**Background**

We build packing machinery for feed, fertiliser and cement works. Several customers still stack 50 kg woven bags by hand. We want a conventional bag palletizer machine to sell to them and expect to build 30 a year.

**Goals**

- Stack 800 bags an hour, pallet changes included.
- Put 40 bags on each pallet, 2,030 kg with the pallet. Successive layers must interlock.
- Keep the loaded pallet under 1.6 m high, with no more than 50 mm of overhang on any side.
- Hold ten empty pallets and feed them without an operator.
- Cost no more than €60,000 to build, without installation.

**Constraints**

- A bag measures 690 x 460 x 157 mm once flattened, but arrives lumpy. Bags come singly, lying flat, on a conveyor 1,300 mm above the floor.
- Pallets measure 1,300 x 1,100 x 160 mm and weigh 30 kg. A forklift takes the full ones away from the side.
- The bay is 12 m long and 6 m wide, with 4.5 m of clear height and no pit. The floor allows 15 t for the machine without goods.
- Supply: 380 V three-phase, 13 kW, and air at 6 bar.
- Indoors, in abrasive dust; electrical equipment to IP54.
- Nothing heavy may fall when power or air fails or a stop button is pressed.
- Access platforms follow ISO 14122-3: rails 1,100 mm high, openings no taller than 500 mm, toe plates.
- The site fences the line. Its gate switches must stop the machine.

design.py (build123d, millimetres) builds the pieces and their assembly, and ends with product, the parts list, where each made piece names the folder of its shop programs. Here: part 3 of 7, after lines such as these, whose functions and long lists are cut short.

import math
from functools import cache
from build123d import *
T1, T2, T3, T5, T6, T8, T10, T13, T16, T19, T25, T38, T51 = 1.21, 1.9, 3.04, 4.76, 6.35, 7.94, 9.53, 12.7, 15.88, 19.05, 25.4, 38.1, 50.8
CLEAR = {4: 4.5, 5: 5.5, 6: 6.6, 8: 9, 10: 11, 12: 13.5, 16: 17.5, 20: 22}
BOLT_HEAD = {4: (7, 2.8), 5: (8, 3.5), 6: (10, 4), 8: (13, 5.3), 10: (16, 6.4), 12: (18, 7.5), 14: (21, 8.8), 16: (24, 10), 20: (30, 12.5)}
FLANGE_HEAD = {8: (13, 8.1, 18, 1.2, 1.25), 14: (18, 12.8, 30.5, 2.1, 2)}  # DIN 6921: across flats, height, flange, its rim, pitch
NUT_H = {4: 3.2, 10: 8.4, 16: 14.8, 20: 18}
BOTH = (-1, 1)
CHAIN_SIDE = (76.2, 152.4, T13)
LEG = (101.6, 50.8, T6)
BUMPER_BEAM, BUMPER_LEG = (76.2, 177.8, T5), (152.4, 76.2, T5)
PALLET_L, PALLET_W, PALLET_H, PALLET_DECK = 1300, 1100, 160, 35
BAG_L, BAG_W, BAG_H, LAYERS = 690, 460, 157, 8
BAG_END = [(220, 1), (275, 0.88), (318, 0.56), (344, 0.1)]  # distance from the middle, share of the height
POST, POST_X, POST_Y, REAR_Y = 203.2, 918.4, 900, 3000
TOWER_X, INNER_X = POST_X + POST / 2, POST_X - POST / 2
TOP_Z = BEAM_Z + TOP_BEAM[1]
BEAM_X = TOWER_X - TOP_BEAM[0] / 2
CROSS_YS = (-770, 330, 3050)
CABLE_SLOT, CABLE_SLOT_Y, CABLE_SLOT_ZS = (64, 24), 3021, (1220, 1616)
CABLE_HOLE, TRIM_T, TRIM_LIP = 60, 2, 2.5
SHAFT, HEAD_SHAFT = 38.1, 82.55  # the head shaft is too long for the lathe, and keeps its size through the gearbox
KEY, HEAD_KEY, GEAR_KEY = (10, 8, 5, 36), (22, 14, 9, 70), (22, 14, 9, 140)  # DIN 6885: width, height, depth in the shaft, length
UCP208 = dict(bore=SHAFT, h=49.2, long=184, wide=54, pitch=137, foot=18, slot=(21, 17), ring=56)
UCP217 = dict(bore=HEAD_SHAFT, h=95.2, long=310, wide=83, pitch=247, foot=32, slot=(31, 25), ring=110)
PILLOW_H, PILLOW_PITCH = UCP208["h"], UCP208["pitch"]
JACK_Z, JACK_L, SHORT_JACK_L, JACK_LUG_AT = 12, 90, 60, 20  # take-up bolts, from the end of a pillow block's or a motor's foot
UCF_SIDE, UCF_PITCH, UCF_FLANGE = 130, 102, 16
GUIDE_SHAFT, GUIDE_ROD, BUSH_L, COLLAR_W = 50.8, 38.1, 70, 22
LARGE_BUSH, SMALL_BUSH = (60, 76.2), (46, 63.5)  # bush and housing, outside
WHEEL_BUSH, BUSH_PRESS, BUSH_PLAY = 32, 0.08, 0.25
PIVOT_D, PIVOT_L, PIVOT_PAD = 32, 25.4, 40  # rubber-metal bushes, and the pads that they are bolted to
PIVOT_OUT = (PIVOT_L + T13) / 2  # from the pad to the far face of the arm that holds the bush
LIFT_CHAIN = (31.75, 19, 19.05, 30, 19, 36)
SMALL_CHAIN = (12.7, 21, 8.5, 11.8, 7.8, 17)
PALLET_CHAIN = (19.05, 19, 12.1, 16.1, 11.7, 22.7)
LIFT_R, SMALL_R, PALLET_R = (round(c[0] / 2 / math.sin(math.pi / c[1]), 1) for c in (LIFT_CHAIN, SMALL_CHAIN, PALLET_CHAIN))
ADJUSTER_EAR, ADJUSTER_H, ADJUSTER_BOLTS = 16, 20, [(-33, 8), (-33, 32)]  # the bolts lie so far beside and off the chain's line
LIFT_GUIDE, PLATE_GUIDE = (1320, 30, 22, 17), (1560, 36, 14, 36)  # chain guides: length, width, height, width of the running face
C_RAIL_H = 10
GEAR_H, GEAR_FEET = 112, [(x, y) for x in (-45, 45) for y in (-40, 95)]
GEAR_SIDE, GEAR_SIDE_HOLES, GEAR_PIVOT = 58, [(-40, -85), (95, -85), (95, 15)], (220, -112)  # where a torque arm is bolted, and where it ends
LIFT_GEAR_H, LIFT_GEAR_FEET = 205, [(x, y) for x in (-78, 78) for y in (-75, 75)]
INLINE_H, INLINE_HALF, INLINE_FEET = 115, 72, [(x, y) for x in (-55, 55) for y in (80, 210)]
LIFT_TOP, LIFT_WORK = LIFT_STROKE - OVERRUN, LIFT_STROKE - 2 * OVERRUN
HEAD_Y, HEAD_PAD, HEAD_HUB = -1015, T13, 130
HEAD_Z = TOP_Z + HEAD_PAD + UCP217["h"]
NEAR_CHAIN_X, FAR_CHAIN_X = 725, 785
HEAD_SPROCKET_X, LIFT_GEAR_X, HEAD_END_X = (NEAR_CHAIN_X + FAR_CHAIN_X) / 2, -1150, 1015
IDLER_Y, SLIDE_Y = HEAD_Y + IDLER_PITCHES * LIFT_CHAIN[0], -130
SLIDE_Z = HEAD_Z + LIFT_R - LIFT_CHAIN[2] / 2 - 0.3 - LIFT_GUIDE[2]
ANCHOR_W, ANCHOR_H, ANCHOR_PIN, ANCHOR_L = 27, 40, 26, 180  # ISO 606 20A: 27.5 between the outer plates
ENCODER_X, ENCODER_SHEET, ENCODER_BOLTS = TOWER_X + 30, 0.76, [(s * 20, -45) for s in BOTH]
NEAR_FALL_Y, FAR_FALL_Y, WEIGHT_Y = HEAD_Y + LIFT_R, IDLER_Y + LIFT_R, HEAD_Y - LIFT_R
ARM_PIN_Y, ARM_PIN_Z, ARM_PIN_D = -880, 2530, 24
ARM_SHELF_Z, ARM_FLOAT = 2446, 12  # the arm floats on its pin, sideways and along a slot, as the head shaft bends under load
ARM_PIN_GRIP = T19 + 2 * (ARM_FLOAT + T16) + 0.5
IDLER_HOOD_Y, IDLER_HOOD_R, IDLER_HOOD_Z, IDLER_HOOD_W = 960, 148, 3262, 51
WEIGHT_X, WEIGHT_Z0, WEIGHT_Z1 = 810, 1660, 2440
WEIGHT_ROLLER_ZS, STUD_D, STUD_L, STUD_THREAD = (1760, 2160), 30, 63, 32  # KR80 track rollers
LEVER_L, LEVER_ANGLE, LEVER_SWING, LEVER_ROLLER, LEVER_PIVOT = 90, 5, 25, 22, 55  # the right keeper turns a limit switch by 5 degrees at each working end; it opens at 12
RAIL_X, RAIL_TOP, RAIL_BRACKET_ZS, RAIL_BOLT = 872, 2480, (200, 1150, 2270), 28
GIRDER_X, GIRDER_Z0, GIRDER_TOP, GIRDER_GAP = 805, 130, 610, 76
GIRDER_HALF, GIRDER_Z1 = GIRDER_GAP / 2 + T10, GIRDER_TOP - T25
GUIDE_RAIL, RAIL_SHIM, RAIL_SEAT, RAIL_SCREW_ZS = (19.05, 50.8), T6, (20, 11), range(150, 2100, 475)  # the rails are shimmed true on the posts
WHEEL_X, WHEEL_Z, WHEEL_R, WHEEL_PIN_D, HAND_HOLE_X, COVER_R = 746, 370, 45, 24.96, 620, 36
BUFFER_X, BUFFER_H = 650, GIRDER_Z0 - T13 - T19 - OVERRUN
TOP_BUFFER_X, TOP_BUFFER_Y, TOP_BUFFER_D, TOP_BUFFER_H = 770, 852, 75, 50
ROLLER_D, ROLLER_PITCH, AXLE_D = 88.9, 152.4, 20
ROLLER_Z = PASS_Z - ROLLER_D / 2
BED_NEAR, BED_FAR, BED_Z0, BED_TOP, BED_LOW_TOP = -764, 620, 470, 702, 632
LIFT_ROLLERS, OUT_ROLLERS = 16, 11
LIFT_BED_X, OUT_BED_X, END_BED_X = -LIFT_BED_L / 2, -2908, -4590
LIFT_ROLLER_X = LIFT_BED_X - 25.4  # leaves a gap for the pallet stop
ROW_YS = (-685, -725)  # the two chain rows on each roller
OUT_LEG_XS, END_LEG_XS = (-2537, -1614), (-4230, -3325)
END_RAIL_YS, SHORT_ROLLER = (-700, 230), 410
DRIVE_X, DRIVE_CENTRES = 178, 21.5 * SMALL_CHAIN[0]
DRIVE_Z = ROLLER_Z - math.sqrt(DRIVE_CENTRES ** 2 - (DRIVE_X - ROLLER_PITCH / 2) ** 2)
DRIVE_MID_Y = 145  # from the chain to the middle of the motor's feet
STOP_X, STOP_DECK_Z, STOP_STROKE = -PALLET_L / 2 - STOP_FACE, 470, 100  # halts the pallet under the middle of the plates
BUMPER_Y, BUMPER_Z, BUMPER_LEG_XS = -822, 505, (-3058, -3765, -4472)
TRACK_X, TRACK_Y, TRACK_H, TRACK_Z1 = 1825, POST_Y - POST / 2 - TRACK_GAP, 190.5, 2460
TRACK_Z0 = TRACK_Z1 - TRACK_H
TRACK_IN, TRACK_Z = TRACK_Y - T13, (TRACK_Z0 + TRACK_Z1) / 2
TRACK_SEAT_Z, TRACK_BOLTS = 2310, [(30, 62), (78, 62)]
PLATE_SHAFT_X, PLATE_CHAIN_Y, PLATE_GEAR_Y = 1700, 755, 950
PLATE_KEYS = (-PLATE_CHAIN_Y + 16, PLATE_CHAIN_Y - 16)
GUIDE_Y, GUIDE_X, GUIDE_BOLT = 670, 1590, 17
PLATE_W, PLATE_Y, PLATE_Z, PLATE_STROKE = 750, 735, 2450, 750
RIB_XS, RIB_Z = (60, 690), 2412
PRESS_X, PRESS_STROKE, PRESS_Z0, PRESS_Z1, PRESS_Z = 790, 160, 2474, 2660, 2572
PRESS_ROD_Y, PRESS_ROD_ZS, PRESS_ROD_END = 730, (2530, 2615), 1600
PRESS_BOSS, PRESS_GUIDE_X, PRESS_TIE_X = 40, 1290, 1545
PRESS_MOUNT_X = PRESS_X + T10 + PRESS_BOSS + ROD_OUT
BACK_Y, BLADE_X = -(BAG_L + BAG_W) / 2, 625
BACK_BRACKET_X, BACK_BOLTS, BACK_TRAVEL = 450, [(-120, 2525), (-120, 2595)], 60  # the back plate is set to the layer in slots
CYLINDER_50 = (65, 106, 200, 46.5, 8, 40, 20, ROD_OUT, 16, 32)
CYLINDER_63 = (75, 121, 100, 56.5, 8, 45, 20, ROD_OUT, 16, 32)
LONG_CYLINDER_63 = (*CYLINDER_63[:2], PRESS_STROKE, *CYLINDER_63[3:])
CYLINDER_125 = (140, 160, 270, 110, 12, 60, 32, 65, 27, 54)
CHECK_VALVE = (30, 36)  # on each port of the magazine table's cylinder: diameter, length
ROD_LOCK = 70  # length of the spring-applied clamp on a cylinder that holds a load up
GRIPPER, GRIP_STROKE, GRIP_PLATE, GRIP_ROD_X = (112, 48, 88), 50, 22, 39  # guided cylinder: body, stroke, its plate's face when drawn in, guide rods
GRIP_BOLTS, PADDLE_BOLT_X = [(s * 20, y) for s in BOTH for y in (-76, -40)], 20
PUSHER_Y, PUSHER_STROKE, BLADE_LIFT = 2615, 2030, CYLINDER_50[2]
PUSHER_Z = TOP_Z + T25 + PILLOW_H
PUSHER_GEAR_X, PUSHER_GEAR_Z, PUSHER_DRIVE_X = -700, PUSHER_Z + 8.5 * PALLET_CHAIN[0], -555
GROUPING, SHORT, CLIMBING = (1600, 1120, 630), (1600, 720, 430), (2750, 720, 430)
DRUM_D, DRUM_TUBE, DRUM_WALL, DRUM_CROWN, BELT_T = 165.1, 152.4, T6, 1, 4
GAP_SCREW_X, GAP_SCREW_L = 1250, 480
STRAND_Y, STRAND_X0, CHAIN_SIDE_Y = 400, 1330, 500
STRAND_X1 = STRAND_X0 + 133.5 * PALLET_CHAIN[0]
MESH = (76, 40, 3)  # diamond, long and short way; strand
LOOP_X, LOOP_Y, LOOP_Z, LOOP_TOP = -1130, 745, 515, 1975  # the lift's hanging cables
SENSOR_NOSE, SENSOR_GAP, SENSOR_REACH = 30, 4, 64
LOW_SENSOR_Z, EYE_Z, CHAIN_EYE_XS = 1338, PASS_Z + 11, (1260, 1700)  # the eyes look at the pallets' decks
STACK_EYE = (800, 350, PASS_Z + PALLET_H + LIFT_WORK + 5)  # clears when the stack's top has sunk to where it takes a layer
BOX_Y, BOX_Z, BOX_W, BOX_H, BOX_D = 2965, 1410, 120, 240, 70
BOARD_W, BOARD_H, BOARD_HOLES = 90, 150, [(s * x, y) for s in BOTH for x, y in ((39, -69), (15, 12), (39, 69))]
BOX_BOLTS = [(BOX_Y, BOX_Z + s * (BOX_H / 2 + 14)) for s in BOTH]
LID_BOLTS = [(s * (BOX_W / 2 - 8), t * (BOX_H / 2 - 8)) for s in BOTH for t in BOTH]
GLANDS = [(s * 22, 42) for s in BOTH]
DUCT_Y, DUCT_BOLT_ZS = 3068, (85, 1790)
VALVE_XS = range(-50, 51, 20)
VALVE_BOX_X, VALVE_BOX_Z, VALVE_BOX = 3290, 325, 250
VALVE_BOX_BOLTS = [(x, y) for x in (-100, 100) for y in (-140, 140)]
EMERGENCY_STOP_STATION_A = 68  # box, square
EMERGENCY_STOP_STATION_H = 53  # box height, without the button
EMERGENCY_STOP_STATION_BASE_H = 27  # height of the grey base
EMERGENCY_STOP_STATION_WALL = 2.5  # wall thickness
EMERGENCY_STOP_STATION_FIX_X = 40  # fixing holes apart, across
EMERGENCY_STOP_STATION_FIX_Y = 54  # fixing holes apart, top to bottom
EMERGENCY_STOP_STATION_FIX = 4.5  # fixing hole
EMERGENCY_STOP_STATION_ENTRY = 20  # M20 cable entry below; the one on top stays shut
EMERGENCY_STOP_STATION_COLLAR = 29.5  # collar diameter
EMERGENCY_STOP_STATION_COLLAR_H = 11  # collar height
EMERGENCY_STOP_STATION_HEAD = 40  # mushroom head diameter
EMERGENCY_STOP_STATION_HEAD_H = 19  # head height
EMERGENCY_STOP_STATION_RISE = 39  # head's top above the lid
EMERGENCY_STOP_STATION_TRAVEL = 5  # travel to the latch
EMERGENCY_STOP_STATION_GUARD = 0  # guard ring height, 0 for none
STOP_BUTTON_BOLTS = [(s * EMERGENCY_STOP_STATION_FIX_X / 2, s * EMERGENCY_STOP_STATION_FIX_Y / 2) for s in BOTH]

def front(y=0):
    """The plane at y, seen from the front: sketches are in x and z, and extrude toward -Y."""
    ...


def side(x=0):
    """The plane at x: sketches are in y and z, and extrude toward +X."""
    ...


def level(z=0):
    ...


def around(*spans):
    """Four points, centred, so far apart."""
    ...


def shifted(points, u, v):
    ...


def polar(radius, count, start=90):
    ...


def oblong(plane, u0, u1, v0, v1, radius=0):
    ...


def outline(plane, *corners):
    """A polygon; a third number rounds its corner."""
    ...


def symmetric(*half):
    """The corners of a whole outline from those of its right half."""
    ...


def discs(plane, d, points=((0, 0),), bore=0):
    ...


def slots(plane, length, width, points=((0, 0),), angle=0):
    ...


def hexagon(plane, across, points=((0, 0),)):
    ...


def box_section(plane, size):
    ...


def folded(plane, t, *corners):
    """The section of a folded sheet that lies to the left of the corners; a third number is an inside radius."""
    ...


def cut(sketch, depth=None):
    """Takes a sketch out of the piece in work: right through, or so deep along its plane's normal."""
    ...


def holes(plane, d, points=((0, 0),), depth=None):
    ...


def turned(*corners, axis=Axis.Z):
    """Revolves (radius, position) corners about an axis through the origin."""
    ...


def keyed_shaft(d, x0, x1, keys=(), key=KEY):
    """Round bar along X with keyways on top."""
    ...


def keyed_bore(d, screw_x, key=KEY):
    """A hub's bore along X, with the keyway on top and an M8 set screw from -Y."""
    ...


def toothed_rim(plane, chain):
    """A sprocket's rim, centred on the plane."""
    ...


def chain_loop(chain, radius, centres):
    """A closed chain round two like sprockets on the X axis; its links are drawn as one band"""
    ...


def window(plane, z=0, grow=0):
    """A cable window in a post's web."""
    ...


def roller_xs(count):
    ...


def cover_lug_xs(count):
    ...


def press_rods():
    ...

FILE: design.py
# ---------------------------------------------------------------- electrics

def sensor_strip(reach):
    extrude(outline(level(), (-reach, -20), (22, -20, 10), (22, 20, 10), (-reach, 20)), -T6)
    holes(level(), 18)


def make_sensor_bracket():
    with BuildPart() as bracket:
        sensor_strip(SENSOR_REACH)
    return bracket.part


def make_bag_eye_post():
    with BuildPart() as post:
        sensor_strip(250)
    return post.part


def make_chain_eye_post():
    wall = CHAIN_SIDE_Y + CHAIN_SIDE[0] / 2
    with BuildPart() as post:
        extrude(folded(side(), T5, (BED_FAR, EYE_Z + 22), (BED_FAR, 585), (wall, 500), (wall, 420)), 20, both=True)
        holes(front(), 18, [(0, EYE_Z)])
    return post.part


def make_stack_eye_arm():
    _, y, z = STACK_EYE
    top = TRACK_Z0 + 25  # under the plates' chain guide
    with BuildPart() as arm:
        extrude(outline(side(), (TRACK_IN, TRACK_Z0), (TRACK_IN, top), (y + 70, top, 20), (y + 22, z + 22, 10), (y - 22, z + 22, 10), (y - 22, z - 22), (y + 40, TRACK_Z0)), -T10)
        holes(side(), 18, [(y, z)])
    return arm.part


def make_station_plate():
    with BuildPart() as plate:
        extrude(oblong(level(), -36, 36, -40, 40, 5), -T10)
        holes(level(), 4, STOP_BUTTON_BOLTS)
    return plate.part


def make_loop_bracket():
    root = POST_Y - POST / 2 - LOOP_Y
    with BuildPart() as bracket:
        extrude(outline(level(), *symmetric((POST / 2, root), (POST / 2, root - 20), (45, -52, 20))), T6 / 2, both=True)
        holes(level(), CABLE_HOLE)
        holes(level(), 8, [(s * 50, 0) for s in BOTH])  # for the ties that bear the loop's weight
    return bracket.part


def make_switch_bracket():
    with BuildPart() as bracket:
        extrude(oblong(level(), 0, 75, -45, 45), -T6)
        holes(level(), 5, [(42 + s * 15, -20) for s in BOTH])
    return bracket.part


def make_sensor_board():
    with BuildPart() as board:
        extrude(oblong(level(), -BOARD_W / 2, BOARD_W / 2, -BOARD_H / 2, BOARD_H / 2), 1.6)
        holes(level(), 3.2, BOARD_HOLES)
    return board.part


# ---------------------------------------------------------------- bought: fasteners, bearings, chains

@cache
def make_bolt(d, length):
    with BuildPart() as bolt:
        extrude(hexagon(level(), BOLT_HEAD[d][0]), BOLT_HEAD[d][1])
        extrude(discs(level(), d), -length)
    return bolt.part


@cache
def make_flange_bolt(d, length):
    across, high, flange, rim, _ = FLANGE_HEAD[d]
    with BuildPart() as bolt:
        turned((0, -length), (d / 2, -length), (d / 2, 0), (flange / 2, 0), (flange / 2, rim), (d / 2, 2 * rim), (0, 2 * rim))
        extrude(hexagon(level(), across), high)
    return bolt.part


def nut(d):
    with BuildPart() as body:
        extrude(hexagon(level(), BOLT_HEAD[d][0]), NUT_H[d])
        holes(level(), d)
    return body.part


def make_anchor_nut():
    return nut(20)


def make_rod_nut():
    return nut(16)


def make_jack_nut():
    return nut(10)


def make_encoder_nut():
    return nut(4)


def make_sensor_nut():
    with BuildPart() as body:
        extrude(hexagon(level(), 24), 4)
        holes(level(), 18)
    return body.part


@cache
def make_washer(size):
    bore, outside, thick = size
    with BuildPart() as washer:
        extrude(discs(level(), outside, bore=bore), thick)
    return washer.part


def make_gap_screw():
    with BuildPart() as rod:
        extrude(discs(level(), 20), -GAP_SCREW_L)
    return rod.part


def make_rail_screw():
    with BuildPart() as screw:
        turned((0, 10), (8, 10), (8, 0), (5, 0), (5, -25), (0, -25))
        cut(hexagon(level(10), 8), -5)
    return screw.part


def make_buffer_table_screw():
    with BuildPart() as screw:
        turned((0, 0), (8.96, 0), (4, -4.96), (4, -16), (0, -16))
        cut(hexagon(level(), 5), -3)
    return screw.part


def make_set_screw():
    with BuildPart() as screw:
        extrude(discs(level(), 8), -8)
        cut(hexagon(level(), 4), -3)
    return screw.part


def make_table_screw():
    with BuildPart() as screw:
        turned((0, 0), (13.44, 0), (6, -7.44), (6, -40), (0, -40))
        cut(hexagon(level(), 8), -4)
    return screw.part


def make_board_screw():
    with BuildPart() as screw:
        turned((0, 3), (2.75, 3), (2.75, 0), (1.5, 0), (1.5, -8), (0, -8))
        cut(hexagon(level(3), 2.5), -1.5)
    return screw.part


def make_station_screw():
    with BuildPart() as screw:
        turned((0, 4), (3.5, 4), (3.5, 0), (2, 0), (2, -12), (0, -12))
        cut(hexagon(level(4), 3), -2)
    return screw.part


def parallel_key(key):
    with BuildPart() as body:
        extrude(slots(level(-key[2]), key[3], key[0]), key[1])
    return body.part


def make_key():
    return parallel_key(KEY)


def make_head_key():
    return parallel_key(HEAD_KEY)


def make_gear_key():
    return parallel_key(GEAR_KEY)


def insert_seat(ring, x):
    holes(side(), ring + 0.2)
    holes(side(x - 10.1), ring + 24.2, depth=20.2)


def pillow_block(bore, h, long, wide, pitch, foot, slot, ring):
    with BuildPart() as housing:
        extrude(oblong(level(-h), -wide / 2, wide / 2, -long / 2, long / 2, 0.3 * wide), foot)
        extrude(outline(side(), *symmetric((h - 1, foot - h), (h - 1, h - 1, h - 2))), wide / 3, both=True)
        insert_seat(ring, 0)
        cut(slots(level(), *slot, [(0, s * pitch / 2) for s in BOTH], 90))
    return housing.part


def grub_x(unit):
    return unit["wide"] / 3 + 8


def bearing_insert(unit):
    with BuildPart() as insert:
        extrude(discs(side(-19), unit["ring"], bore=unit["bore"] + 0.04), grub_x(unit) + 26)
        extrude(discs(side(), unit["ring"] + 24, bore=unit["ring"]), 10, both=True)
        holes(front(), 8, [(grub_x(unit), 0)], unit["ring"])
    return insert.part


def make_pillow_block():
    return pillow_block(**UCP208)


def make_pillow_insert():
    return bearing_insert(UCP208)


def make_head_pillow_block():
    return pillow_block(**UCP217)


def make_head_insert():
    return bearing_insert(UCP217)


def make_flange_bearing():
    with BuildPart() as housing:
        extrude(oblong(side(-21), -UCF_SIDE / 2, UCF_SIDE / 2, -UCF_SIDE / 2, UCF_SIDE / 2, 14), UCF_FLANGE)
        extrude(discs(side(-21), 100), 36)
        insert_seat(UCP208["ring"], 0)
        holes(side(), 16, around(UCF_PITCH))
    return housing.part


def make_flange_insert():
    return bearing_insert(UCP208)


def bronze_bush(outer, bore):
    """Drawn with the bore that it has when it is pressed in and reamed in line by hand"""
    with BuildPart() as bush:
        extrude(discs(level(), outer, bore=bore), BUSH_L)
    return bush.part


def make_large_bush():
    return bronze_bush(LARGE_BUSH[0], GUIDE_SHAFT + BUSH_PLAY)


def make_small_bush():
    return bronze_bush(SMALL_BUSH[0], GUIDE_ROD + BUSH_PLAY)


def make_wheel_bush():
    return bronze_bush(WHEEL_BUSH, 25.04)


def make_pivot_bush():
    """The outer shell and the rubber as one"""
    with BuildPart() as bush:
        extrude(discs(level(PIVOT_L / 2), PIVOT_D + 0.05, bore=20.1), 10, both=True)
        holes(level(PIVOT_L / 2 - 3.1), 24.2, depth=6.2)
    return bush.part


def make_pivot_sleeve():
    with BuildPart() as core:
        extrude(discs(level(), 20, bore=12.2), PIVOT_L)
        extrude(discs(level(PIVOT_L / 2), 24, bore=12.2), 3, both=True)
    return core.part


def make_track_roller_stud():
    with BuildPart() as stud:
        turned((0, -STUD_L), (STUD_D / 2, -STUD_L), (STUD_D / 2, 0), (26.5, 0), (26.5, 0.9), (19, 0.9), (19, 36.1), (26.5, 36.1), (26.5, 37), (0, 37))
        cut(hexagon(level(37), 14), -8)
    return stud.part


def make_track_roller():
    with BuildPart() as roller:
        turned((19.05, 1), (39, 1), (40, 2), (40, 35), (39, 36), (19.05, 36))
    return roller.part


def make_buffer():
    with BuildPart() as buffer:
        turned((0, -16), (5, -16), (5, 0), (40, 0), (34, BUFFER_H, 8), (0, BUFFER_H))
    return buffer.part


def make_top_buffer():
    with BuildPart() as buffer:
        turned((0, -37), (6, -37), (6, 0), (TOP_BUFFER_D / 2, 0), (TOP_BUFFER_D / 2, TOP_BUFFER_H, 4), (0, TOP_BUFFER_H))
    return buffer.part


def make_stop_collar():
    with BuildPart() as collar:
        extrude(discs(side(), 76, bore=GUIDE_SHAFT + 0.04), COLLAR_W / 2, both=True)
        holes(front(), 8, depth=40)
    return collar.part


def hub_sprocket(chain):
    with BuildPart() as sprocket:
        toothed_rim(side(-16), chain)
        extrude(discs(side(-16), 68), 36)
        keyed_bore(SHAFT, 8)
    return sprocket.part


def make_sprocket():
    return hub_sprocket(SMALL_CHAIN)


def make_pallet_sprocket():
    return hub_sprocket(PALLET_CHAIN)


def lift_rim(x):
    """The teeth, and the shoulder that the link plates lie on."""
    pitch, _, _, high, _, wide = LIFT_CHAIN
    toothed_rim(side(x), LIFT_CHAIN)
    extrude(discs(side(x), math.sqrt(4 * LIFT_R ** 2 - pitch ** 2) - high - 0.2), wide / 2 - 3, both=True)


def make_head_sprocket():
    half = (FAR_CHAIN_X - NEAR_CHAIN_X) / 2
    with BuildPart() as sprocket:
        extrude(discs(side(), HEAD_HUB), half, both=True)
        for s in BOTH:
            lift_rim(s * half)
        keyed_bore(HEAD_SHAFT, 0, HEAD_KEY)
    return sprocket.part


def make_idler_sprocket():
    with BuildPart() as sprocket:
        lift_rim(0)
        extrude(discs(side(), 110), 17, both=True)
        insert_seat(56, 0)
    return sprocket.part


def make_idler_sleeve():
    with BuildPart() as ring:
        extrude(discs(side(-24), 56, bore=20.5), INNER_X - FAR_CHAIN_X + 24)
        extrude(discs(side(), 80, bore=56), 10, both=True)
    return ring.part


def lift_chain_pins(top_y):
    """Pins from above the weight, over the head sprocket and a wheel at top_y, down to the top of the carriage's travel."""
    pitch, teeth, *_ = LIFT_CHAIN
    quarter, run = teeth / 4, round((top_y - HEAD_Y) / pitch)  # in pitches
    pins = []
    for k in range(-20, run + 28):
        along, wrapped = min(max(k, 0), run), min(max(k, -quarter), run + quarter)
        angle = (wrapped - along) * 2 * math.pi / teeth
        pins.append(Vector(HEAD_Y + along * pitch + LIFT_R * math.sin(angle), HEAD_Z + LIFT_R * math.cos(angle) - abs(k - wrapped) * pitch))
    return pins


def lift_chain(top_y):
    """The length that always lies over the sprockets. The falls, which grow and shrink, are among the cables"""
    pitch, _, roller, high, inner, wide = LIFT_CHAIN
    pins, leaf = lift_chain_pins(top_y), (wide - inner) / 4
    links = [Location((a + b) / 2, math.degrees(math.atan2(b.Y - a.Y, b.X - a.X))) for a, b in zip(pins, pins[1:])]
    free = [p for p in pins if all((p - Vector(y, HEAD_Z)).length > LIFT_R + roller for y in (HEAD_Y, top_y))]  # no rollers between the teeth
    with BuildPart() as chain:
        for outer in (0, 1):
            with BuildSketch(*[side(s * (inner / 2 + (outer + 0.5) * leaf) - leaf / 2) for s in BOTH]):
                with Locations(*links[outer::2]):
                    SlotCenterToCenter(pitch, high - 4 * outer)
            extrude(amount=leaf)
        extrude(discs(side(-inner / 2), roller, free), inner)
    return chain.part


def make_near_lift_chain():
    return lift_chain(HEAD_Y)


def make_far_lift_chain():
    return lift_chain(IDLER_Y)


def make_chain_anchor():
    with BuildPart() as anchor:
        extrude(outline(side(), *symmetric((15, 0), (15, ANCHOR_H, 12))), ANCHOR_W / 2, both=True)
        extrude(discs(level(), 20), -ANCHOR_L)
        holes(side(), 9.6, [(0, ANCHOR_PIN)])
    return anchor.part


def chain_guide(guide):
    """The steel C-rail and the polyethylene profile in it as one"""
    long, wide, high, face = guide
    with BuildPart() as rail:
        extrude(oblong(level(), -long / 2, long / 2, -wide / 2, wide / 2), C_RAIL_H)
        extrude(outline(front(), *symmetric((long / 2, C_RAIL_H), (long / 2 - 30, high))), face / 2, both=True)
        holes(front(), 6, [(140 * k, C_RAIL_H / 2) for k in range(-(long // 280), long // 280 + 1)])
    return rail.part


def make_lift_chain_guide():
    return chain_guide(LIFT_GUIDE)


def make_plate_chain_guide():
    return chain_guide(PLATE_GUIDE)


def make_chain_adjuster():
    """The chain's two ends are pinned to its locked draw screws; the chain is drawn running through it"""
    half, (y, z) = ADJUSTER_H / 2, ADJUSTER_BOLTS[-1]
    with BuildPart() as adjuster:
        extrude(oblong(side(), -15, 15, -half, half, 2), 30, both=True)
        extrude(outline(side(), (0, -half), (y - 11, -half, 4), (y - 11, z + 12, 4), (y + 13, z + 12, 4), (-13, half), (0, half)), ADJUSTER_EAR / 2, both=True)
        cut(oblong(side(), -SMALL_CHAIN[5] / 2 - 0.1, SMALL_CHAIN[5] / 2 + 0.1, -SMALL_CHAIN[3] / 2 - 0.1, SMALL_CHAIN[3] / 2 + 0.1))
        holes(side(), CLEAR[10], ADJUSTER_BOLTS)
    return adjuster.part


def closed_chain(chain, radius, centres):
    with BuildPart() as loop:
        chain_loop(chain, radius, centres)
    return loop.part


def make_roller_chain():
    return closed_chain(SMALL_CHAIN, SMALL_R, ROLLER_PITCH)


def make_bed_drive_chain():
    return closed_chain(SMALL_CHAIN, SMALL_R, DRIVE_CENTRES)


def make_plate_chain():
    return closed_chain(SMALL_CHAIN, SMALL_R, 2 * PLATE_SHAFT_X)


def make_pusher_chain():
    return closed_chain(SMALL_CHAIN, SMALL_R, CROSS_YS[2] - CROSS_YS[1])


def make_pusher_drive_chain():
    return closed_chain(PALLET_CHAIN, PALLET_R, PUSHER_GEAR_Z - PUSHER_Z)


def make_pallet_chain():
    return closed_chain(PALLET_CHAIN, PALLET_R, STRAND_X1 - STRAND_X0)


def drum_lagging(belt):
    """Bonded on, and buffed to a crown that keeps the belt in the middle."""
    half, r = belt[1] / 2 + 10, DRUM_D / 2
    with BuildPart() as lagging:
        turned(*[(radius, x) for x, radius in symmetric((half, DRUM_TUBE / 2), (half, r - DRUM_CROWN), (half / 2, r))], axis=Axis.X)
    return lagging.part


def make_wide_lagging():
    return drum_lagging(GROUPING)


def make_narrow_lagging():
    return drum_lagging(SHORT)

def conveyor_belt(belt):
    middle = [(belt[0] / 2, 0)]
    with BuildPart() as band:
        extrude(slots(front(), belt[0] + DRUM_D + 2 * BELT_T, DRUM_D + 2 * BELT_T, middle), belt[1] / 2, both=True)
        cut(slots(front(), belt[0] + DRUM_D - 0.4, DRUM_D - 0.4, middle))  # stretched onto the drums
    return band.part


def make_grouping_belt():
    return conveyor_belt(GROUPING)


def make_short_belt():
    return conveyor_belt(SHORT)


def make_climbing_belt():
    return conveyor_belt(CLIMBING)


def roller_shell(y0, y1):
    r, bore = ROLLER_D / 2, AXLE_D / 2 + 0.05
    turned((bore, y0), (r - 2, y0), (r, y0 + 2), (r, y1 - 2), (r - 2, y1), (bore, y1), (bore, y1 - 18), (r - 4, y1 - 18), (r - 4, y0 + 18), (bore, y0 + 18), axis=Axis.Y)


def roller_axle(y0, y1):
    r = AXLE_D / 2
    turned((0, y0 + 25), (5, y0 + 25), (5, y0), (13, y0), (13, y0 + 7.9), (r, y0 + 7.9), (r, y1 - 7.9), (13, y1 - 7.9), (13, y1), (5, y1), (5, y1 - 25), (0, y1 - 25), axis=Axis.Y)


def make_driven_roller():
    with BuildPart() as roller:
        roller_shell(-660, BED_FAR - 8)
        extrude(discs(front(-660), 56), -668 - BED_NEAR)
        for y in ROW_YS:
            toothed_rim(front(y), SMALL_CHAIN)
        holes(front(-660), AXLE_D + 0.1, depth=200)
    return roller.part


def make_driven_roller_axle():
    with BuildPart() as axle:
        roller_axle(BED_NEAR, BED_FAR)
    return axle.part


def make_idle_roller():
    with BuildPart() as roller:
        roller_shell(8, SHORT_ROLLER - 8)
    return roller.part


def make_idle_roller_axle():
    with BuildPart() as axle:
        roller_axle(0, SHORT_ROLLER)
    return axle.part


# ---------------------------------------------------------------- bought: drives

def finned_motor(d, z, y0, y1, y2):
    """An induction motor along Y: flange at y0, fins to y1, brake and fan under a cowl to y2."""
    with BuildSketch(front(y0)) as stator:
        with Locations((0, z)):
            Circle(0.42 * d)
            with PolarLocations(0.44 * d, 20, 9):
                Rectangle(0.09 * d, 0.025 * d)
    extrude(stator.sketch, y0 - y1)
    extrude(discs(front(y0), d, [(0, z)]), -14)
    revolve(outline(side(), (y1, z), (y1, z + d / 2), (y2, z + d / 2, 0.15 * d), (y2, z)), Axis((0, 0, z), (0, 1, 0)))
    for ring in (0.3, 0.45, 0.6):
        cut(discs(front(y2), ring * d + 10, [(0, z)], ring * d), 3)


def bevel_gearmotor():
    with BuildPart() as case:
        extrude(outline(side(), (-68, -GEAR_H), (125, -GEAR_H), (125, 50, 20), (50, 73, 40), (-68, 73, 30)), GEAR_SIDE, both=True)
        extrude(discs(side(), 104), 64, both=True)
        finned_motor(165, -7, 125, 340, 470)
        extrude(oblong(level(50), -45, 45, 200, 300, 8), 75)
        insert_seat(56, 0)
        holes(level(-GEAR_H), 10, GEAR_FEET, 22)
        holes(side(-GEAR_SIDE), 10, GEAR_SIDE_HOLES, 22)
    return case.part


def hollow_output():
    with BuildPart() as output:
        extrude(discs(side(), 56), 85, both=True)
        extrude(discs(side(), 80), 10, both=True)
        keyed_bore(SHAFT, 75)
    return output.part


def make_axis_gearmotor():
    return bevel_gearmotor()


def make_axis_gearmotor_output():
    return hollow_output()


def make_belt_gearmotor():
    return bevel_gearmotor()


def make_belt_gearmotor_output():
    return hollow_output()


def make_lift_gearmotor():
    foot = -LIFT_GEAR_H
    with BuildPart() as case:
        extrude(outline(side(), (-112, foot), (215, foot), (215, 40, 30), (90, 112, 70), (-112, 112, 12)), 98, both=True)
        for z0, z1 in ((foot + 35, -60), (-45, 85)):
            cut(oblong(front(-112), -62, 62, z0, z1, 10), -14)  # the front face is cored in two pockets, one above the other
        for s in BOTH:
            cut(outline(side(s * 98), (-85, foot + 40, 8), (190, foot + 40, 8), (190, -105, 8), (-85, -105, 8)), -s * 14)
            for z in (-75, -35, 5):
                extrude(slots(side(s * 98), 105, 12, [(150, z)]), s * 5)
            extrude(discs(side(s * 98), 160), s * 6)
            extrude(hexagon(side(s * 104), 13, polar(66, 8, 22.5)), s * 4)
        extrude(discs(front(215), 180, [(0, -42)]), -80)
        finned_motor(205, -42, 295, 580, 760)
        extrude(oblong(side(-70), 440, 570, -100, 25, 10), -85)
        extrude(discs(side(-155), 26, [(470, -75), (540, -75)]), -18)
        insert_seat(UCP217["ring"], 0)
        holes(level(foot), 16, LIFT_GEAR_FEET, 30)
    return case.part


def make_lift_gearmotor_output():
    with BuildPart() as output:
        extrude(discs(side(-112), UCP217["ring"]), 238)
        extrude(discs(side(), UCP217["ring"] + 24), 10, both=True)
        keyed_bore(HEAD_SHAFT, 117, HEAD_KEY)
    return output.part


def make_bed_gearmotor():
    with BuildPart() as case:
        extrude(outline(front(45), *symmetric((INLINE_HALF, -INLINE_H), (INLINE_HALF, INLINE_HALF, 45))), -185)
        finned_motor(160, 0, 230, 430, 530)
        extrude(oblong(level(50), -45, 45, 280, 380, 8), 65)
        holes(front(45), SHAFT + 0.2, depth=-70)
        holes(front(69.9), 72.2, depth=-20.2)
        holes(level(-INLINE_H), 10, INLINE_FEET, 22)
    return case.part


def make_bed_gearmotor_shaft():
    with BuildPart() as shaft:
        keyed_shaft(SHAFT, -24, 95, [0])
        extrude(discs(side(54), 72), 20)
    return shaft.part


def cylinder_body(size, lock=0):
    cap, dead, stroke, pitch, screw, collar, rod, *_ = size
    with BuildPart() as body:
        extrude(oblong(level(), 3 - cap / 2, cap / 2 - 3, 3 - cap / 2, cap / 2 - 3, cap / 5), -lock - dead - stroke)
        for z, long in ((0, 36 + lock), (36 - lock - dead - stroke, 36)):
            extrude(oblong(level(z), -cap / 2, cap / 2, -cap / 2, cap / 2, 5), -long)
        if lock:
            extrude(discs(front(), 32, [(0, -lock / 2)]), cap)
        extrude(discs(level(), collar), 26)
        holes(level(30), rod + 0.1, depth=-70 - lock)
        holes(level(-40 - lock), 0.8 * cap, depth=-stroke - 25)
        holes(level(), screw, around(pitch), -20)
    return body.part


def cylinder_rod(size, lock=0):
    cap, _, stroke, _, _, _, rod, out, thread, long = size
    with BuildPart() as piston:
        extrude(discs(level(-40 - lock - stroke), 0.8 * cap - 0.1), -25)
        extrude(discs(level(out), rod), -out - 40 - lock - stroke)
        extrude(discs(level(out), thread), long)
    return piston.part


def make_blade_cylinder():
    return cylinder_body(CYLINDER_50, ROD_LOCK)


def make_blade_piston():
    return cylinder_rod(CYLINDER_50, ROD_LOCK)


def make_short_cylinder():
    return cylinder_body(CYLINDER_63)


def make_short_piston():
    return cylinder_rod(CYLINDER_63)


def make_press_cylinder():
    return cylinder_body(LONG_CYLINDER_63)


def make_press_piston():
    return cylinder_rod(LONG_CYLINDER_63)


def make_turner_cylinder():
    return cylinder_body(LONG_CYLINDER_63, ROD_LOCK)


def make_turner_piston():
    return cylinder_rod(LONG_CYLINDER_63, ROD_LOCK)


def make_grip_cylinder():
    """Its front face lies at y = 0."""
    wide, high, long = GRIPPER
    with BuildPart() as body:
        extrude(oblong(front(), -wide / 2, wide / 2, -high / 2, high / 2, 4), long)
        holes(front(), 20.1, [(s * GRIP_ROD_X, 0) for s in BOTH])
        holes(front(), 16.1, depth=15)
        holes(front(-15), 32, depth=GRIP_STROKE + 15)
        holes(level(high / 2), 8, GRIP_BOLTS, -15)
    return body.part


def make_grip_piston():
    wide, high, long = GRIPPER
    with BuildPart() as piston:
        extrude(oblong(front(GRIP_PLATE), 1 - wide / 2, wide / 2 - 1, 2 - high / 2, high / 2 - 2, 4), 12)
        extrude(discs(front(GRIP_PLATE), 20, [(s * GRIP_ROD_X, 0) for s in BOTH]), GRIP_PLATE + long + GRIP_STROKE)
        extrude(discs(front(GRIP_PLATE), 16), GRIP_PLATE + 15 + GRIP_STROKE)
        extrude(discs(front(-15 - GRIP_STROKE), 31.9), 15)
        holes(front(), 8, [(s * PADDLE_BOLT_X, 0) for s in BOTH])
    return piston.part


def make_table_cylinder():
    """With a check valve on each port"""
    cap, dead, stroke, *_ = CYLINDER_125
    with BuildPart() as body:
        add(cylinder_body(CYLINDER_125))
        extrude(discs(front(cap / 2), CHECK_VALVE[0], [(0, -18), (0, 18 - dead - stroke)]), -CHECK_VALVE[1])
    return body.part


def make_table_piston():
    return cylinder_rod(CYLINDER_125)


def make_finger_actuator():
    with BuildPart() as body:
        extrude(oblong(level(), -42, 42, -46, PILLOW_H, 8), 68, both=True)
        extrude(oblong(front(PILLOW_H), -30, 30, -100, 100, 8), 10)
        insert_seat(56, 0)
        holes(front(), CLEAR[8], [(0, s * 85) for s in BOTH])
    return body.part


def make_finger_actuator_pinion():
    with BuildPart() as pinion:
        extrude(discs(side(-62), 56), 104)
        extrude(discs(side(), 80), 10, both=True)
        keyed_bore(SHAFT, -53)
    return pinion.part


# ---------------------------------------------------------------- bought: electrics and air

def make_encoder():
    with BuildPart() as case:
        extrude(slots(level(), 70, 40), 3)
        extrude(discs(level(), 39), 42)
        holes(level(), 12.1, depth=30)
        holes(level(14.9), 30.2, depth=3.2)
        holes(level(), CLEAR[4], [(s * 28, 0) for s in BOTH])
    return case.part


def make_encoder_shaft():
    gap = HEAD_END_X - ENCODER_X
    with BuildPart() as shaft:
        turned((0, gap - 14), (4, gap - 14), (4, gap), (6, gap), (6, 15), (15, 15), (15, 18), (0, 18))
    return shaft.part


def make_beacon_base():
    with BuildPart() as base:
        turned((0, -14), (5, -14), (5, 0), (42, 0), (46, 12), (46, 78), (0, 78))
    return base.part


def make_beacon_dome():
    with BuildPart() as dome:
        turned((41, 78), (44, 78), (42, 190, 28), (0, 190), (0, 187), (39, 187, 25))
    return dome.part


def barrel_sensor():
    with BuildPart() as sensor:
        turned((0, -SENSOR_NOSE), (8, -SENSOR_NOSE), (8, -25), (9, -25), (9, 25), (6, 25), (6, 36), (0, 36))
    return sensor.part


def make_proximity_switch():
    return barrel_sensor()


def make_photo_eye():
    return barrel_sensor()


def make_limit_switch():
    with BuildPart() as switch:
        extrude(oblong(level(), -21, 21, -35, 40, 5), 34)
        extrude(oblong(level(), -14, 14, 40, 68, 4), 43.9)
        holes(level(20), 8.1, [(0, LEVER_PIVOT)], 30)
        holes(level(), CLEAR[5], [(s * 15, -20) for s in BOTH])
    return switch.part


def make_limit_switch_lever():
    with BuildPart() as lever:
        extrude(slots(level(44), LEVER_L + 14, 14, [(-LEVER_L / 2, 0)]), 5)
        extrude(discs(level(44), LEVER_ROLLER, [(-LEVER_L, 0)]), -10)
        extrude(discs(level(44), 8), -23.9)
    return lever.part


def make_junction_box():
    w, h, deep = BOX_W / 2, BOX_H / 2, BOX_D - 5
    with BuildPart() as box:
        extrude(oblong(level(), -w, w, -h, h, 6), deep)
        extrude(oblong(level(), -14, 14, -h - 26, h + 26, 5), 4)
        extrude(discs(front(), 24, GLANDS), h + 20, both=True)
        cut(oblong(level(4), 3 - w, w - 3, 3 - h, h - 3, 3), deep)
        extrude(discs(level(4), 14, LID_BOLTS), deep - 4)
        extrude(discs(level(4), 7, BOARD_HOLES), 10)
        holes(level(deep), 4, LID_BOLTS, -16)
        holes(level(14), 3, BOARD_HOLES, -9)
        holes(front(), 17, GLANDS)
        holes(level(), CLEAR[6], shifted(BOX_BOLTS, -BOX_Y, -BOX_Z))
    return box.part


def make_junction_box_lid():
    with BuildPart() as lid:
        extrude(oblong(level(BOX_D), -BOX_W / 2, BOX_W / 2, -BOX_H / 2, BOX_H / 2, 6), -5)
        holes(level(), CLEAR[4], LID_BOLTS)
    return lid.part


def make_duct():
    with BuildPart() as duct:
        extrude(box_section(Plane((-35, 0, DUCT_BOLT_ZS[0] + 25)), (70, 64, 2)), DUCT_BOLT_ZS[1] - DUCT_BOLT_ZS[0] - 50)
        extrude(oblong(side(), -24, 24, DUCT_BOLT_ZS[0] - 15, DUCT_BOLT_ZS[1] + 15), -2)
        holes(side(), CLEAR[6], [(0, z) for z in DUCT_BOLT_ZS])
    return duct.part


def edge_trim(opening, plate):
    """A push-on strip round an opening; opening(plane, grow) is its sketch."""
    with BuildPart() as trim:
        extrude(opening(level(), TRIM_LIP), plate / 2 + TRIM_T, both=True)
        cut(opening(level(-plate / 2), TRIM_LIP + 1), plate)
        extrude(opening(level(), 0), plate / 2, both=True)
        cut(opening(level(), -TRIM_T))
    return trim.part


def make_window_trim():
    return edge_trim(lambda plane, grow: window(plane, grow=grow), T13)


def make_slot_trim():
    return edge_trim(lambda plane, grow: slots(plane, *(size + 2 * grow for size in CABLE_SLOT), angle=90), T16)


def make_hole_trim():
    return edge_trim(lambda plane, grow: discs(plane, CABLE_HOLE + 2 * grow), T6)


def make_emergency_stop_station_base():
    with BuildPart() as base:
        with BuildSketch():
            RectangleRounded(EMERGENCY_STOP_STATION_A, EMERGENCY_STOP_STATION_A, 5)
        extrude(amount=EMERGENCY_STOP_STATION_BASE_H)
        with BuildSketch(Plane.XY.offset(EMERGENCY_STOP_STATION_WALL)):
            RectangleRounded(EMERGENCY_STOP_STATION_A - 2 * EMERGENCY_STOP_STATION_WALL, EMERGENCY_STOP_STATION_A - 2 * EMERGENCY_STOP_STATION_WALL, 5 - EMERGENCY_STOP_STATION_WALL / 2)
        extrude(amount=EMERGENCY_STOP_STATION_BASE_H, mode=Mode.SUBTRACT)
        with GridLocations(EMERGENCY_STOP_STATION_FIX_X, EMERGENCY_STOP_STATION_FIX_Y, 2, 2):
            Cylinder(EMERGENCY_STOP_STATION_FIX / 2, 4 * EMERGENCY_STOP_STATION_WALL, mode=Mode.SUBTRACT)
        entry = [(0, EMERGENCY_STOP_STATION_BASE_H / 2)]
        extrude(discs(front(-EMERGENCY_STOP_STATION_A / 2), 25, entry), -8)
        holes(front(-EMERGENCY_STOP_STATION_A / 2), EMERGENCY_STOP_STATION_ENTRY, entry, -8)
    return base.part


def make_cable_gland():
    """Body, seal and dome nut as one"""
    with BuildPart() as gland:
        turned((0, -8), (10, -8), (10, 0), (10.6, 0), (10.6, 27, 5), (0, 27))
        for z, high in ((0, 6.5), (11, 9)):
            extrude(hexagon(level(z), 25), high)
        holes(level(), 7.2)
    return gland.part


def make_emergency_stop_station_lid():
    with BuildPart() as lid:
        with BuildSketch(Plane.XY.offset(EMERGENCY_STOP_STATION_BASE_H)):
            RectangleRounded(EMERGENCY_STOP_STATION_A, EMERGENCY_STOP_STATION_A, 5)
        extrude(amount=EMERGENCY_STOP_STATION_H - EMERGENCY_STOP_STATION_BASE_H)
        fillet(lid.edges().group_by(Axis.Z)[-1], 2)
        with BuildSketch(Plane.XY.offset(EMERGENCY_STOP_STATION_BASE_H)):
            RectangleRounded(EMERGENCY_STOP_STATION_A - 2 * EMERGENCY_STOP_STATION_WALL, EMERGENCY_STOP_STATION_A - 2 * EMERGENCY_STOP_STATION_WALL, 5 - EMERGENCY_STOP_STATION_WALL / 2)
        extrude(amount=EMERGENCY_STOP_STATION_H - EMERGENCY_STOP_STATION_BASE_H - EMERGENCY_STOP_STATION_WALL, mode=Mode.SUBTRACT)
        if EMERGENCY_STOP_STATION_GUARD:  # ring with two gaps for the fingers that turn the head
            with Locations((0, 0, EMERGENCY_STOP_STATION_H - 0.5)):
                Cylinder(EMERGENCY_STOP_STATION_HEAD / 2 + 12, EMERGENCY_STOP_STATION_GUARD + 0.5, align=(Align.CENTER, Align.CENTER, Align.MIN))
            with Locations((0, 0, EMERGENCY_STOP_STATION_H)):
                Cylinder(EMERGENCY_STOP_STATION_HEAD / 2 + 9, EMERGENCY_STOP_STATION_GUARD, align=(Align.CENTER, Align.CENTER, Align.MIN), mode=Mode.SUBTRACT)
            with Locations((0, 0, EMERGENCY_STOP_STATION_H + 0.65 * EMERGENCY_STOP_STATION_GUARD)):
                Box(2 * EMERGENCY_STOP_STATION_A, 0.8 * EMERGENCY_STOP_STATION_HEAD, EMERGENCY_STOP_STATION_GUARD, mode=Mode.SUBTRACT)
        with Locations((0, 0, EMERGENCY_STOP_STATION_H)):
            Cylinder(11.1, 4 * EMERGENCY_STOP_STATION_WALL, mode=Mode.SUBTRACT)
            with GridLocations(EMERGENCY_STOP_STATION_A - 13, EMERGENCY_STOP_STATION_A - 13, 2, 2):  # sunk lid screws
                Cylinder(3, 3, mode=Mode.SUBTRACT)
    return lid.part


def make_emergency_stop_station_collar():
    with BuildPart() as collar:
        with Locations((0, 0, EMERGENCY_STOP_STATION_H)):
            Cylinder(EMERGENCY_STOP_STATION_COLLAR / 2, EMERGENCY_STOP_STATION_COLLAR_H, align=(Align.CENTER, Align.CENTER, Align.MIN))
        fillet(collar.edges().group_by(Axis.Z)[-1], 1.2)
        with Locations((0, 0, EMERGENCY_STOP_STATION_H - 10)):
            Cylinder(11, 10, align=(Align.CENTER, Align.CENTER, Align.MIN))
        with Locations((0, 0, EMERGENCY_STOP_STATION_H - 9)):  # fixing ring under the lid
            Cylinder(14.5, 9 - EMERGENCY_STOP_STATION_WALL, align=(Align.CENTER, Align.CENTER, Align.MIN))
        with Locations((0, 0, EMERGENCY_STOP_STATION_H + EMERGENCY_STOP_STATION_COLLAR_H)):
            Cylinder(9.15, 2 * EMERGENCY_STOP_STATION_TRAVEL + 2, mode=Mode.SUBTRACT)
    return collar.part


def make_emergency_stop_station_head():
    top = EMERGENCY_STOP_STATION_H + EMERGENCY_STOP_STATION_RISE
    with BuildPart() as head:
        with Locations((0, 0, top - EMERGENCY_STOP_STATION_HEAD_H / 2)):
            Cylinder(EMERGENCY_STOP_STATION_HEAD / 2, EMERGENCY_STOP_STATION_HEAD_H)
        fillet(head.edges().group_by(Axis.Z)[-1], 0.5 * EMERGENCY_STOP_STATION_HEAD_H)
        fillet(head.edges().group_by(Axis.Z)[0], 1.5)
        with Locations((0, 0, EMERGENCY_STOP_STATION_H + EMERGENCY_STOP_STATION_COLLAR_H - 0.8)):
            Cylinder(9, EMERGENCY_STOP_STATION_RISE - EMERGENCY_STOP_STATION_COLLAR_H - 2, align=(Align.CENTER, Align.CENTER, Align.MIN))
        with BuildSketch(Plane.XY.offset(top)):  # arrows that show the way to turn
            for a in (0, 120, 240):
                SlotArc(CenterArc((0, 0), 0.19 * EMERGENCY_STOP_STATION_HEAD, a, 60), 0.035 * EMERGENCY_STOP_STATION_HEAD)
                with Locations(Location((0.19 * EMERGENCY_STOP_STATION_HEAD * math.cos(math.radians(a)), 0.19 * EMERGENCY_STOP_STATION_HEAD * math.sin(math.radians(a)), 0), (0, 0, a + 30))):
                    RegularPolygon(0.07 * EMERGENCY_STOP_STATION_HEAD, 3)
        extrude(amount=-0.7, mode=Mode.SUBTRACT)
    return head.part


def make_base_connector():
    with BuildPart() as socket:
        extrude(oblong(level(), -80, 80, -95, 100, 6), 90)
        extrude(oblong(level(), -65, 65, -128, 0, 5), 4)
        for x in (-40, 40):
            extrude(oblong(level(90), x - 22, x + 22, -60, 60, 5), 28)
            cut(oblong(level(118), x - 17, x + 17, -55, 55, 3), -20)
        holes(level(), CLEAR[6], [(s * 50, -115) for s in BOTH])
    return socket.part


def make_valve_island():
    with BuildPart() as island:
        extrude(oblong(level(), -92, 92, -45, 45, 5), 4)
        extrude(oblong(level(), -66, 66, -45, 45), 45)
        for x in VALVE_XS:
            extrude(oblong(level(45), x - 9, x + 9, -45, 70), 30)
        holes(level(), CLEAR[6], [(s * 80, 0) for s in BOTH])
    return island.part


def make_valve_box():
    half = VALVE_BOX / 2
    with BuildPart() as box:
        extrude(oblong(level(), -115, 115, -152, 152, 5), 4)
        extrude(oblong(level(), 2 - half, half - 2, 2 - half, half - 2, 6), 82)
        extrude(oblong(level(82), -half, half, -half, half, 8), 18)
        holes(level(), CLEAR[6], VALVE_BOX_BOLTS)
    return box.part


def make_air_service_unit():
    with BuildPart() as unit:
        extrude(oblong(level(), -92, 92, 0, 65, 5), 4)
        extrude(oblong(level(), -85, 85, -28, 28, 4), 66)
        for x, d, y in ((40, 52, -150), (40, 44, 90), (-25, 30, 85)):  # filter bowl, regulator knob, dump valve's coil
            extrude(discs(front(), d, [(x, 36)]), -y)
        extrude(discs(level(66), 44, [(40, 0)]), 22)
        extrude(slots(level(66), 50, 14, [(-60, 0)]), 18)
        holes(side(-85), 20.96, [(0, 36)], 16)  # G1/2 air inlet
        holes(level(), CLEAR[6], [(s * 80, 50) for s in BOTH])
    return unit.part


def make_guard_mesh():
    long, short, strand = MESH
    opening = 1 - strand * math.hypot(long, short) / (long * short)
    with BuildPart() as mesh:
        with BuildSketch(front()):
            Rectangle(970, 16 * short)
            with GridLocations(long, short, 15, 17), Locations((0, 0), (long / 2, short / 2)):
                Polygon((opening * long / 2, 0), (0, opening * short / 2), (-opening * long / 2, 0), (0, -opening * short / 2), mode=Mode.SUBTRACT)
        extrude(amount=-2)
    return mesh.part


# ---------------------------------------------------------------- the work

def make_pallet():
    bay = (PALLET_L - 40) / 3
    with BuildPart() as pallet:
        extrude(oblong(level(), -PALLET_L / 2, PALLET_L / 2, -PALLET_W / 2, PALLET_W / 2, 10), PALLET_H)
        for k in (-1, 0, 1):
            cut(oblong(front(), (k - 0.5) * bay + 20, (k + 0.5) * bay - 20, 22, PALLET_H - PALLET_DECK))
    return pallet.part


def make_bag():
    middle = [(0, BAG_H / 2)]
    with BuildPart() as bag:
        extrude(slots(side(), BAG_W - 2, BAG_H, middle), BAG_END[0][0], both=True)
        for s in BOTH:
            loft([slots(side(s * x), BAG_W - 2, share * BAG_H, middle) for x, share in BAG_END])
    return bag.part


# ---------------------------------------------------------------- places

LEFT, RIGHT, FRONT, BACK, UP, DOWN = (-1, 0, 0), (1, 0, 0), (0, -1, 0), (0, 1, 0), (0, 0, 1), (0, 0, -1)
HERE, HALF_TURN = Location(), Rot(0, 0, 180)
HANDS = (HALF_TURN, HERE)  # left, right


def facing(origin, normal, across=None):
    """A place whose Z points along normal; on a wall, its Y points up."""
    return Plane(origin, x_dir=across or (RIGHT if normal[2] else (-normal[1], normal[0], 0)), z_dir=normal).location


def numbered(name, count):
    return [f"{name} {k + 1}" for k in range(count)]


def pair(x, y=0, z=0):
    """Left and right, the left one turned about."""
    return [Pos(s * x, y, z) * hand for s, hand in zip(BOTH, HANDS)]


def fore_and_aft(x, y, z=0):
    return [Pos(x, s * y, z) * hand for s, hand in zip(BOTH, HANDS)]


def within(frames, *places):
    return [frame * place for frame in frames for place in places]


def pattern(points, z, normal=UP):
    return [facing((x, y, z), normal) for x, y in points]


def turned_by(place, *move):
    """A move along a place's own axes."""
    return list((place * Pos(*move)).position - place.position)


def grub(x, shaft=SHAFT):
    return facing((x, -shaft / 2 - 8, 0), FRONT)


def adjuster_bolts(adjuster, normal):
    return [facing((adjuster * Pos(0, *bolt)).position + Vector(normal) * ADJUSTER_EAR / 2, normal) for bolt in ADJUSTER_BOLTS]


def layer(flip):
    """Five bags: two lengthwise, three crosswise."""
    return within([Rot(0, 0, 180 * flip)], *[Pos(s * BAG_L / 2, -BAG_L / 2) for s in BOTH], *[Pos(k * BAG_W, BAG_W / 2) * Rot(0, 0, 90) for k in (-1, 0, 1)])


POSTS = [Pos(s * POST_X, y) for y in (-POST_Y, POST_Y, REAR_Y) for s in BOTH]
FLANGE_IN, FLANGE_OUT = INNER_X + T16 / 2, TOWER_X - T16 / 2
FLANGES = tuple(f"{kind}post flange".capitalize() for kind in ("", "rail ", "sensor ", "rear ", "deck ", "front ", "electric ", "air "))
WEBS = ("Post web", "Window post web", "Electric post web")
GUIDE_RAILS = [place for s in BOTH for place in pair(INNER_X - RAIL_SHIM, s * POST_Y)]
HEAD = Pos(0, HEAD_Y, HEAD_Z)
LIFT_GEAR = HEAD * Pos(LIFT_GEAR_X)
HEAD_PILLOWS, HEAD_SPROCKETS = (within([HEAD], *pair(x)) for x in (BEAM_X, HEAD_SPROCKET_X))
PILLOW_BOLTS = fore_and_aft(0, PILLOW_PITCH / 2, UCP208["foot"] - PILLOW_H)
HEAD_PILLOW_BOLTS = within(HEAD_PILLOWS, *fore_and_aft(0, UCP217["pitch"] / 2, UCP217["foot"] - UCP217["h"]))
GEAR_BOLTS = pattern(GEAR_FEET, -GEAR_H - T19, DOWN)
GEAR_ARM_BOLTS, GEAR_ARM_END = [facing((-GEAR_SIDE - T13, y, z), LEFT) for y, z in GEAR_SIDE_HOLES], facing((-GEAR_SIDE - PIVOT_OUT, *GEAR_PIVOT), RIGHT)
LIFT_GUIDES = [Pos(s * FAR_CHAIN_X, SLIDE_Y, SLIDE_Z) * Rot(0, 0, 90) for s in BOTH]
ARM_PIN = facing((LIFT_GEAR_X - T19 / 2 - ARM_FLOAT - T16, ARM_PIN_Y, ARM_PIN_Z), RIGHT)
ARM_PIN_END = ARM_PIN * Pos(0, 0, ARM_PIN_GRIP)
ENCODER = facing((ENCODER_X, HEAD_Y, HEAD_Z), RIGHT)
IDLERS = pair(FAR_CHAIN_X, IDLER_Y, HEAD_Z)
IDLER_HOODS = pair(INNER_X + T25 + T3, IDLER_HOOD_Y, TOP_Z)
WEIGHT_ROLLERS = [facing((s * (WEIGHT_X + T13), WEIGHT_Y, z), (s, 0, 0)) for s in BOTH for z in WEIGHT_ROLLER_ZS]
WEIGHT_ANCHORS = [Pos(s * x, WEIGHT_Y, WEIGHT_Z1) for x in (NEAR_CHAIN_X, FAR_CHAIN_X) for s in BOTH]
CARRIAGE_ANCHORS = [Pos(s * x, y, GIRDER_TOP) for x, y in ((NEAR_CHAIN_X, NEAR_FALL_Y), (FAR_CHAIN_X, FAR_FALL_Y)) for s in BOTH]
WHEELS, HAND_HOLES = ([facing((s * x, t * (POST_Y + GIRDER_HALF), WHEEL_Z), (0, t, 0)) for t in BOTH for s in BOTH] for x in (WHEEL_X, HAND_HOLE_X))
COVER_BOLTS = within(WHEELS + HAND_HOLES, *pattern(polar(COVER_R, 3), T10))
RAIL_BOLTS = [facing((s * (RAIL_X + T10), WEIGHT_Y + t * RAIL_BOLT, z), (s, 0, 0)) for s in BOTH for t in BOTH for z in RAIL_BRACKET_ZS]
TOP_BUFFERS = [place for s in BOTH for place in pair(TOP_BUFFER_X, s * TOP_BUFFER_Y, GIRDER_TOP + LIFT_TOP + TOP_BUFFER_H)]

BEDS = (Pos(LIFT_ROLLER_X), Pos(OUT_BED_X))
LIFT_ROLLER_PLACES, OUT_ROLLER_PLACES = ([bed * Pos(x, 0, ROLLER_Z) for x in roller_xs(count)] for bed, count in zip(BEDS, (LIFT_ROLLERS, OUT_ROLLERS)))
IDLE_ROLLER_PLACES = [Pos(END_BED_X + x, y, ROLLER_Z) for y in END_RAIL_YS for x in roller_xs(OUT_ROLLERS)]
BED_DRIVES = within(BEDS, Pos(DRIVE_X, ROW_YS[0], DRIVE_Z))
BED_DRIVE_HUBS = within(BED_DRIVES, Pos(0, 16) * Rot(0, 0, 90))
BED_DRIVE_BOLTS, BED_JACKS = within(BED_DRIVES, *pattern(INLINE_FEET, -INLINE_H - T10, DOWN)), within(BED_DRIVES, facing((-INLINE_HALF, DRIVE_MID_Y, JACK_Z - INLINE_H), LEFT))
END_FAR = END_RAIL_YS[1] + SHORT_ROLLER
BED_LEGS = [place for xs, near, far in ((OUT_LEG_XS, BED_NEAR, BED_FAR), (END_LEG_XS, END_RAIL_YS[0], END_FAR)) for x in xs for place in (Pos(x, near - T6), Pos(x, far + T6) * HALF_TURN)]
GUSSETS = within(BED_LEGS, *pair(LEG[0] / 2, T6 / 2, BED_Z0))
COVER_LUGS = [Pos(start + x, BED_NEAR, BED_TOP) for start, count in ((LIFT_BED_X, LIFT_ROLLERS), (OUT_BED_X, OUT_ROLLERS)) for x in cover_lug_xs(count)]
STOP = Pos(STOP_X, 0, STOP_DECK_Z)
BUMPER_TOP = Pos((BUMPER_LEG_XS[0] + BUMPER_LEG_XS[-1]) / 2, BUMPER_Y, BUMPER_Z + BUMPER_BEAM[1] / 2)

TRACK_CORNERS = [(s, t) for s in BOTH for t in BOTH]
PLATE_SHAFTS = [Pos(s * PLATE_SHAFT_X, 0, TRACK_Z) * Rot(0, 0, 90) for s in BOTH]
PLATE_GEAR = PLATE_SHAFTS[1] * Pos(PLATE_GEAR_Y)
PLATE_SPROCKETS = within(PLATE_SHAFTS, *pair(PLATE_KEYS[0]))
FLANGE_BEARINGS = within(PLATE_SHAFTS, *pair(TRACK_Y + 21))
FLANGE_BOLTS = within(FLANGE_BEARINGS, *[facing((UCF_FLANGE - 21, y, z), RIGHT) for y, z in around(UCF_PITCH)])
TRACK_LUG_BOLTS = [Pos(s * (TOWER_X + x), t * (TRACK_Y + y), TRACK_SEAT_Z + T16) for s, t in TRACK_CORNERS for x, y in TRACK_BOLTS]
UPPER_GUIDES, LOWER_GUIDES = ([Pos(s * (GUIDE_X + T19 / 2) / 2, t * (TRACK_IN - PLATE_GUIDE[1] / 2), TRACK_Z + run * SMALL_R - ADJUSTER_H / 2 - 0.3 - PLATE_GUIDE[2]) for s, t in TRACK_CORNERS] for run in (1, -1))
BACK_BRACKETS = [Pos(s * BACK_BRACKET_X, BACK_Y) for s in BOTH]
BACK_PLATE_BOLTS = within(BACK_BRACKETS, *[facing((T10, y, z), RIGHT) for y, z in BACK_BOLTS])
PLATE_BUSHES = within(HANDS, *[facing((x - BUSH_L / 2, s * GUIDE_Y, TRACK_Z), RIGHT) for x in RIB_XS for s in BOTH])
ADJUSTER_X = RIB_XS[1] + (T10 + ADJUSTER_EAR) / 2
PLATE_ADJUSTERS = [facing((s * ADJUSTER_X, t * PLATE_CHAIN_Y, TRACK_Z - s * SMALL_R), (0, 0, s), (s * t, 0, 0)) for s, t in TRACK_CORNERS]
PLATE_COLLARS = [place for s in BOTH for place in pair(RIB_XS[1] + PLATE_STROKE + (BUSH_L + COLLAR_W) / 2, s * GUIDE_Y, TRACK_Z)]
PRESS_BUSHES = within(HANDS, *[facing((x, y, z), RIGHT) for x in (PRESS_MOUNT_X - 30, PRESS_GUIDE_X - BUSH_L / 2) for y, z in press_rods()])
PRESS_CYLINDERS = [facing((s * PRESS_MOUNT_X, 0, PRESS_Z), (-s, 0, 0)) for s in BOTH]
PRESS_TIES = within(HANDS, *fore_and_aft(PRESS_TIE_X, PRESS_ROD_Y, sum(PRESS_ROD_ZS) / 2))

TROLLEY = Pos(0, PUSHER_Y)
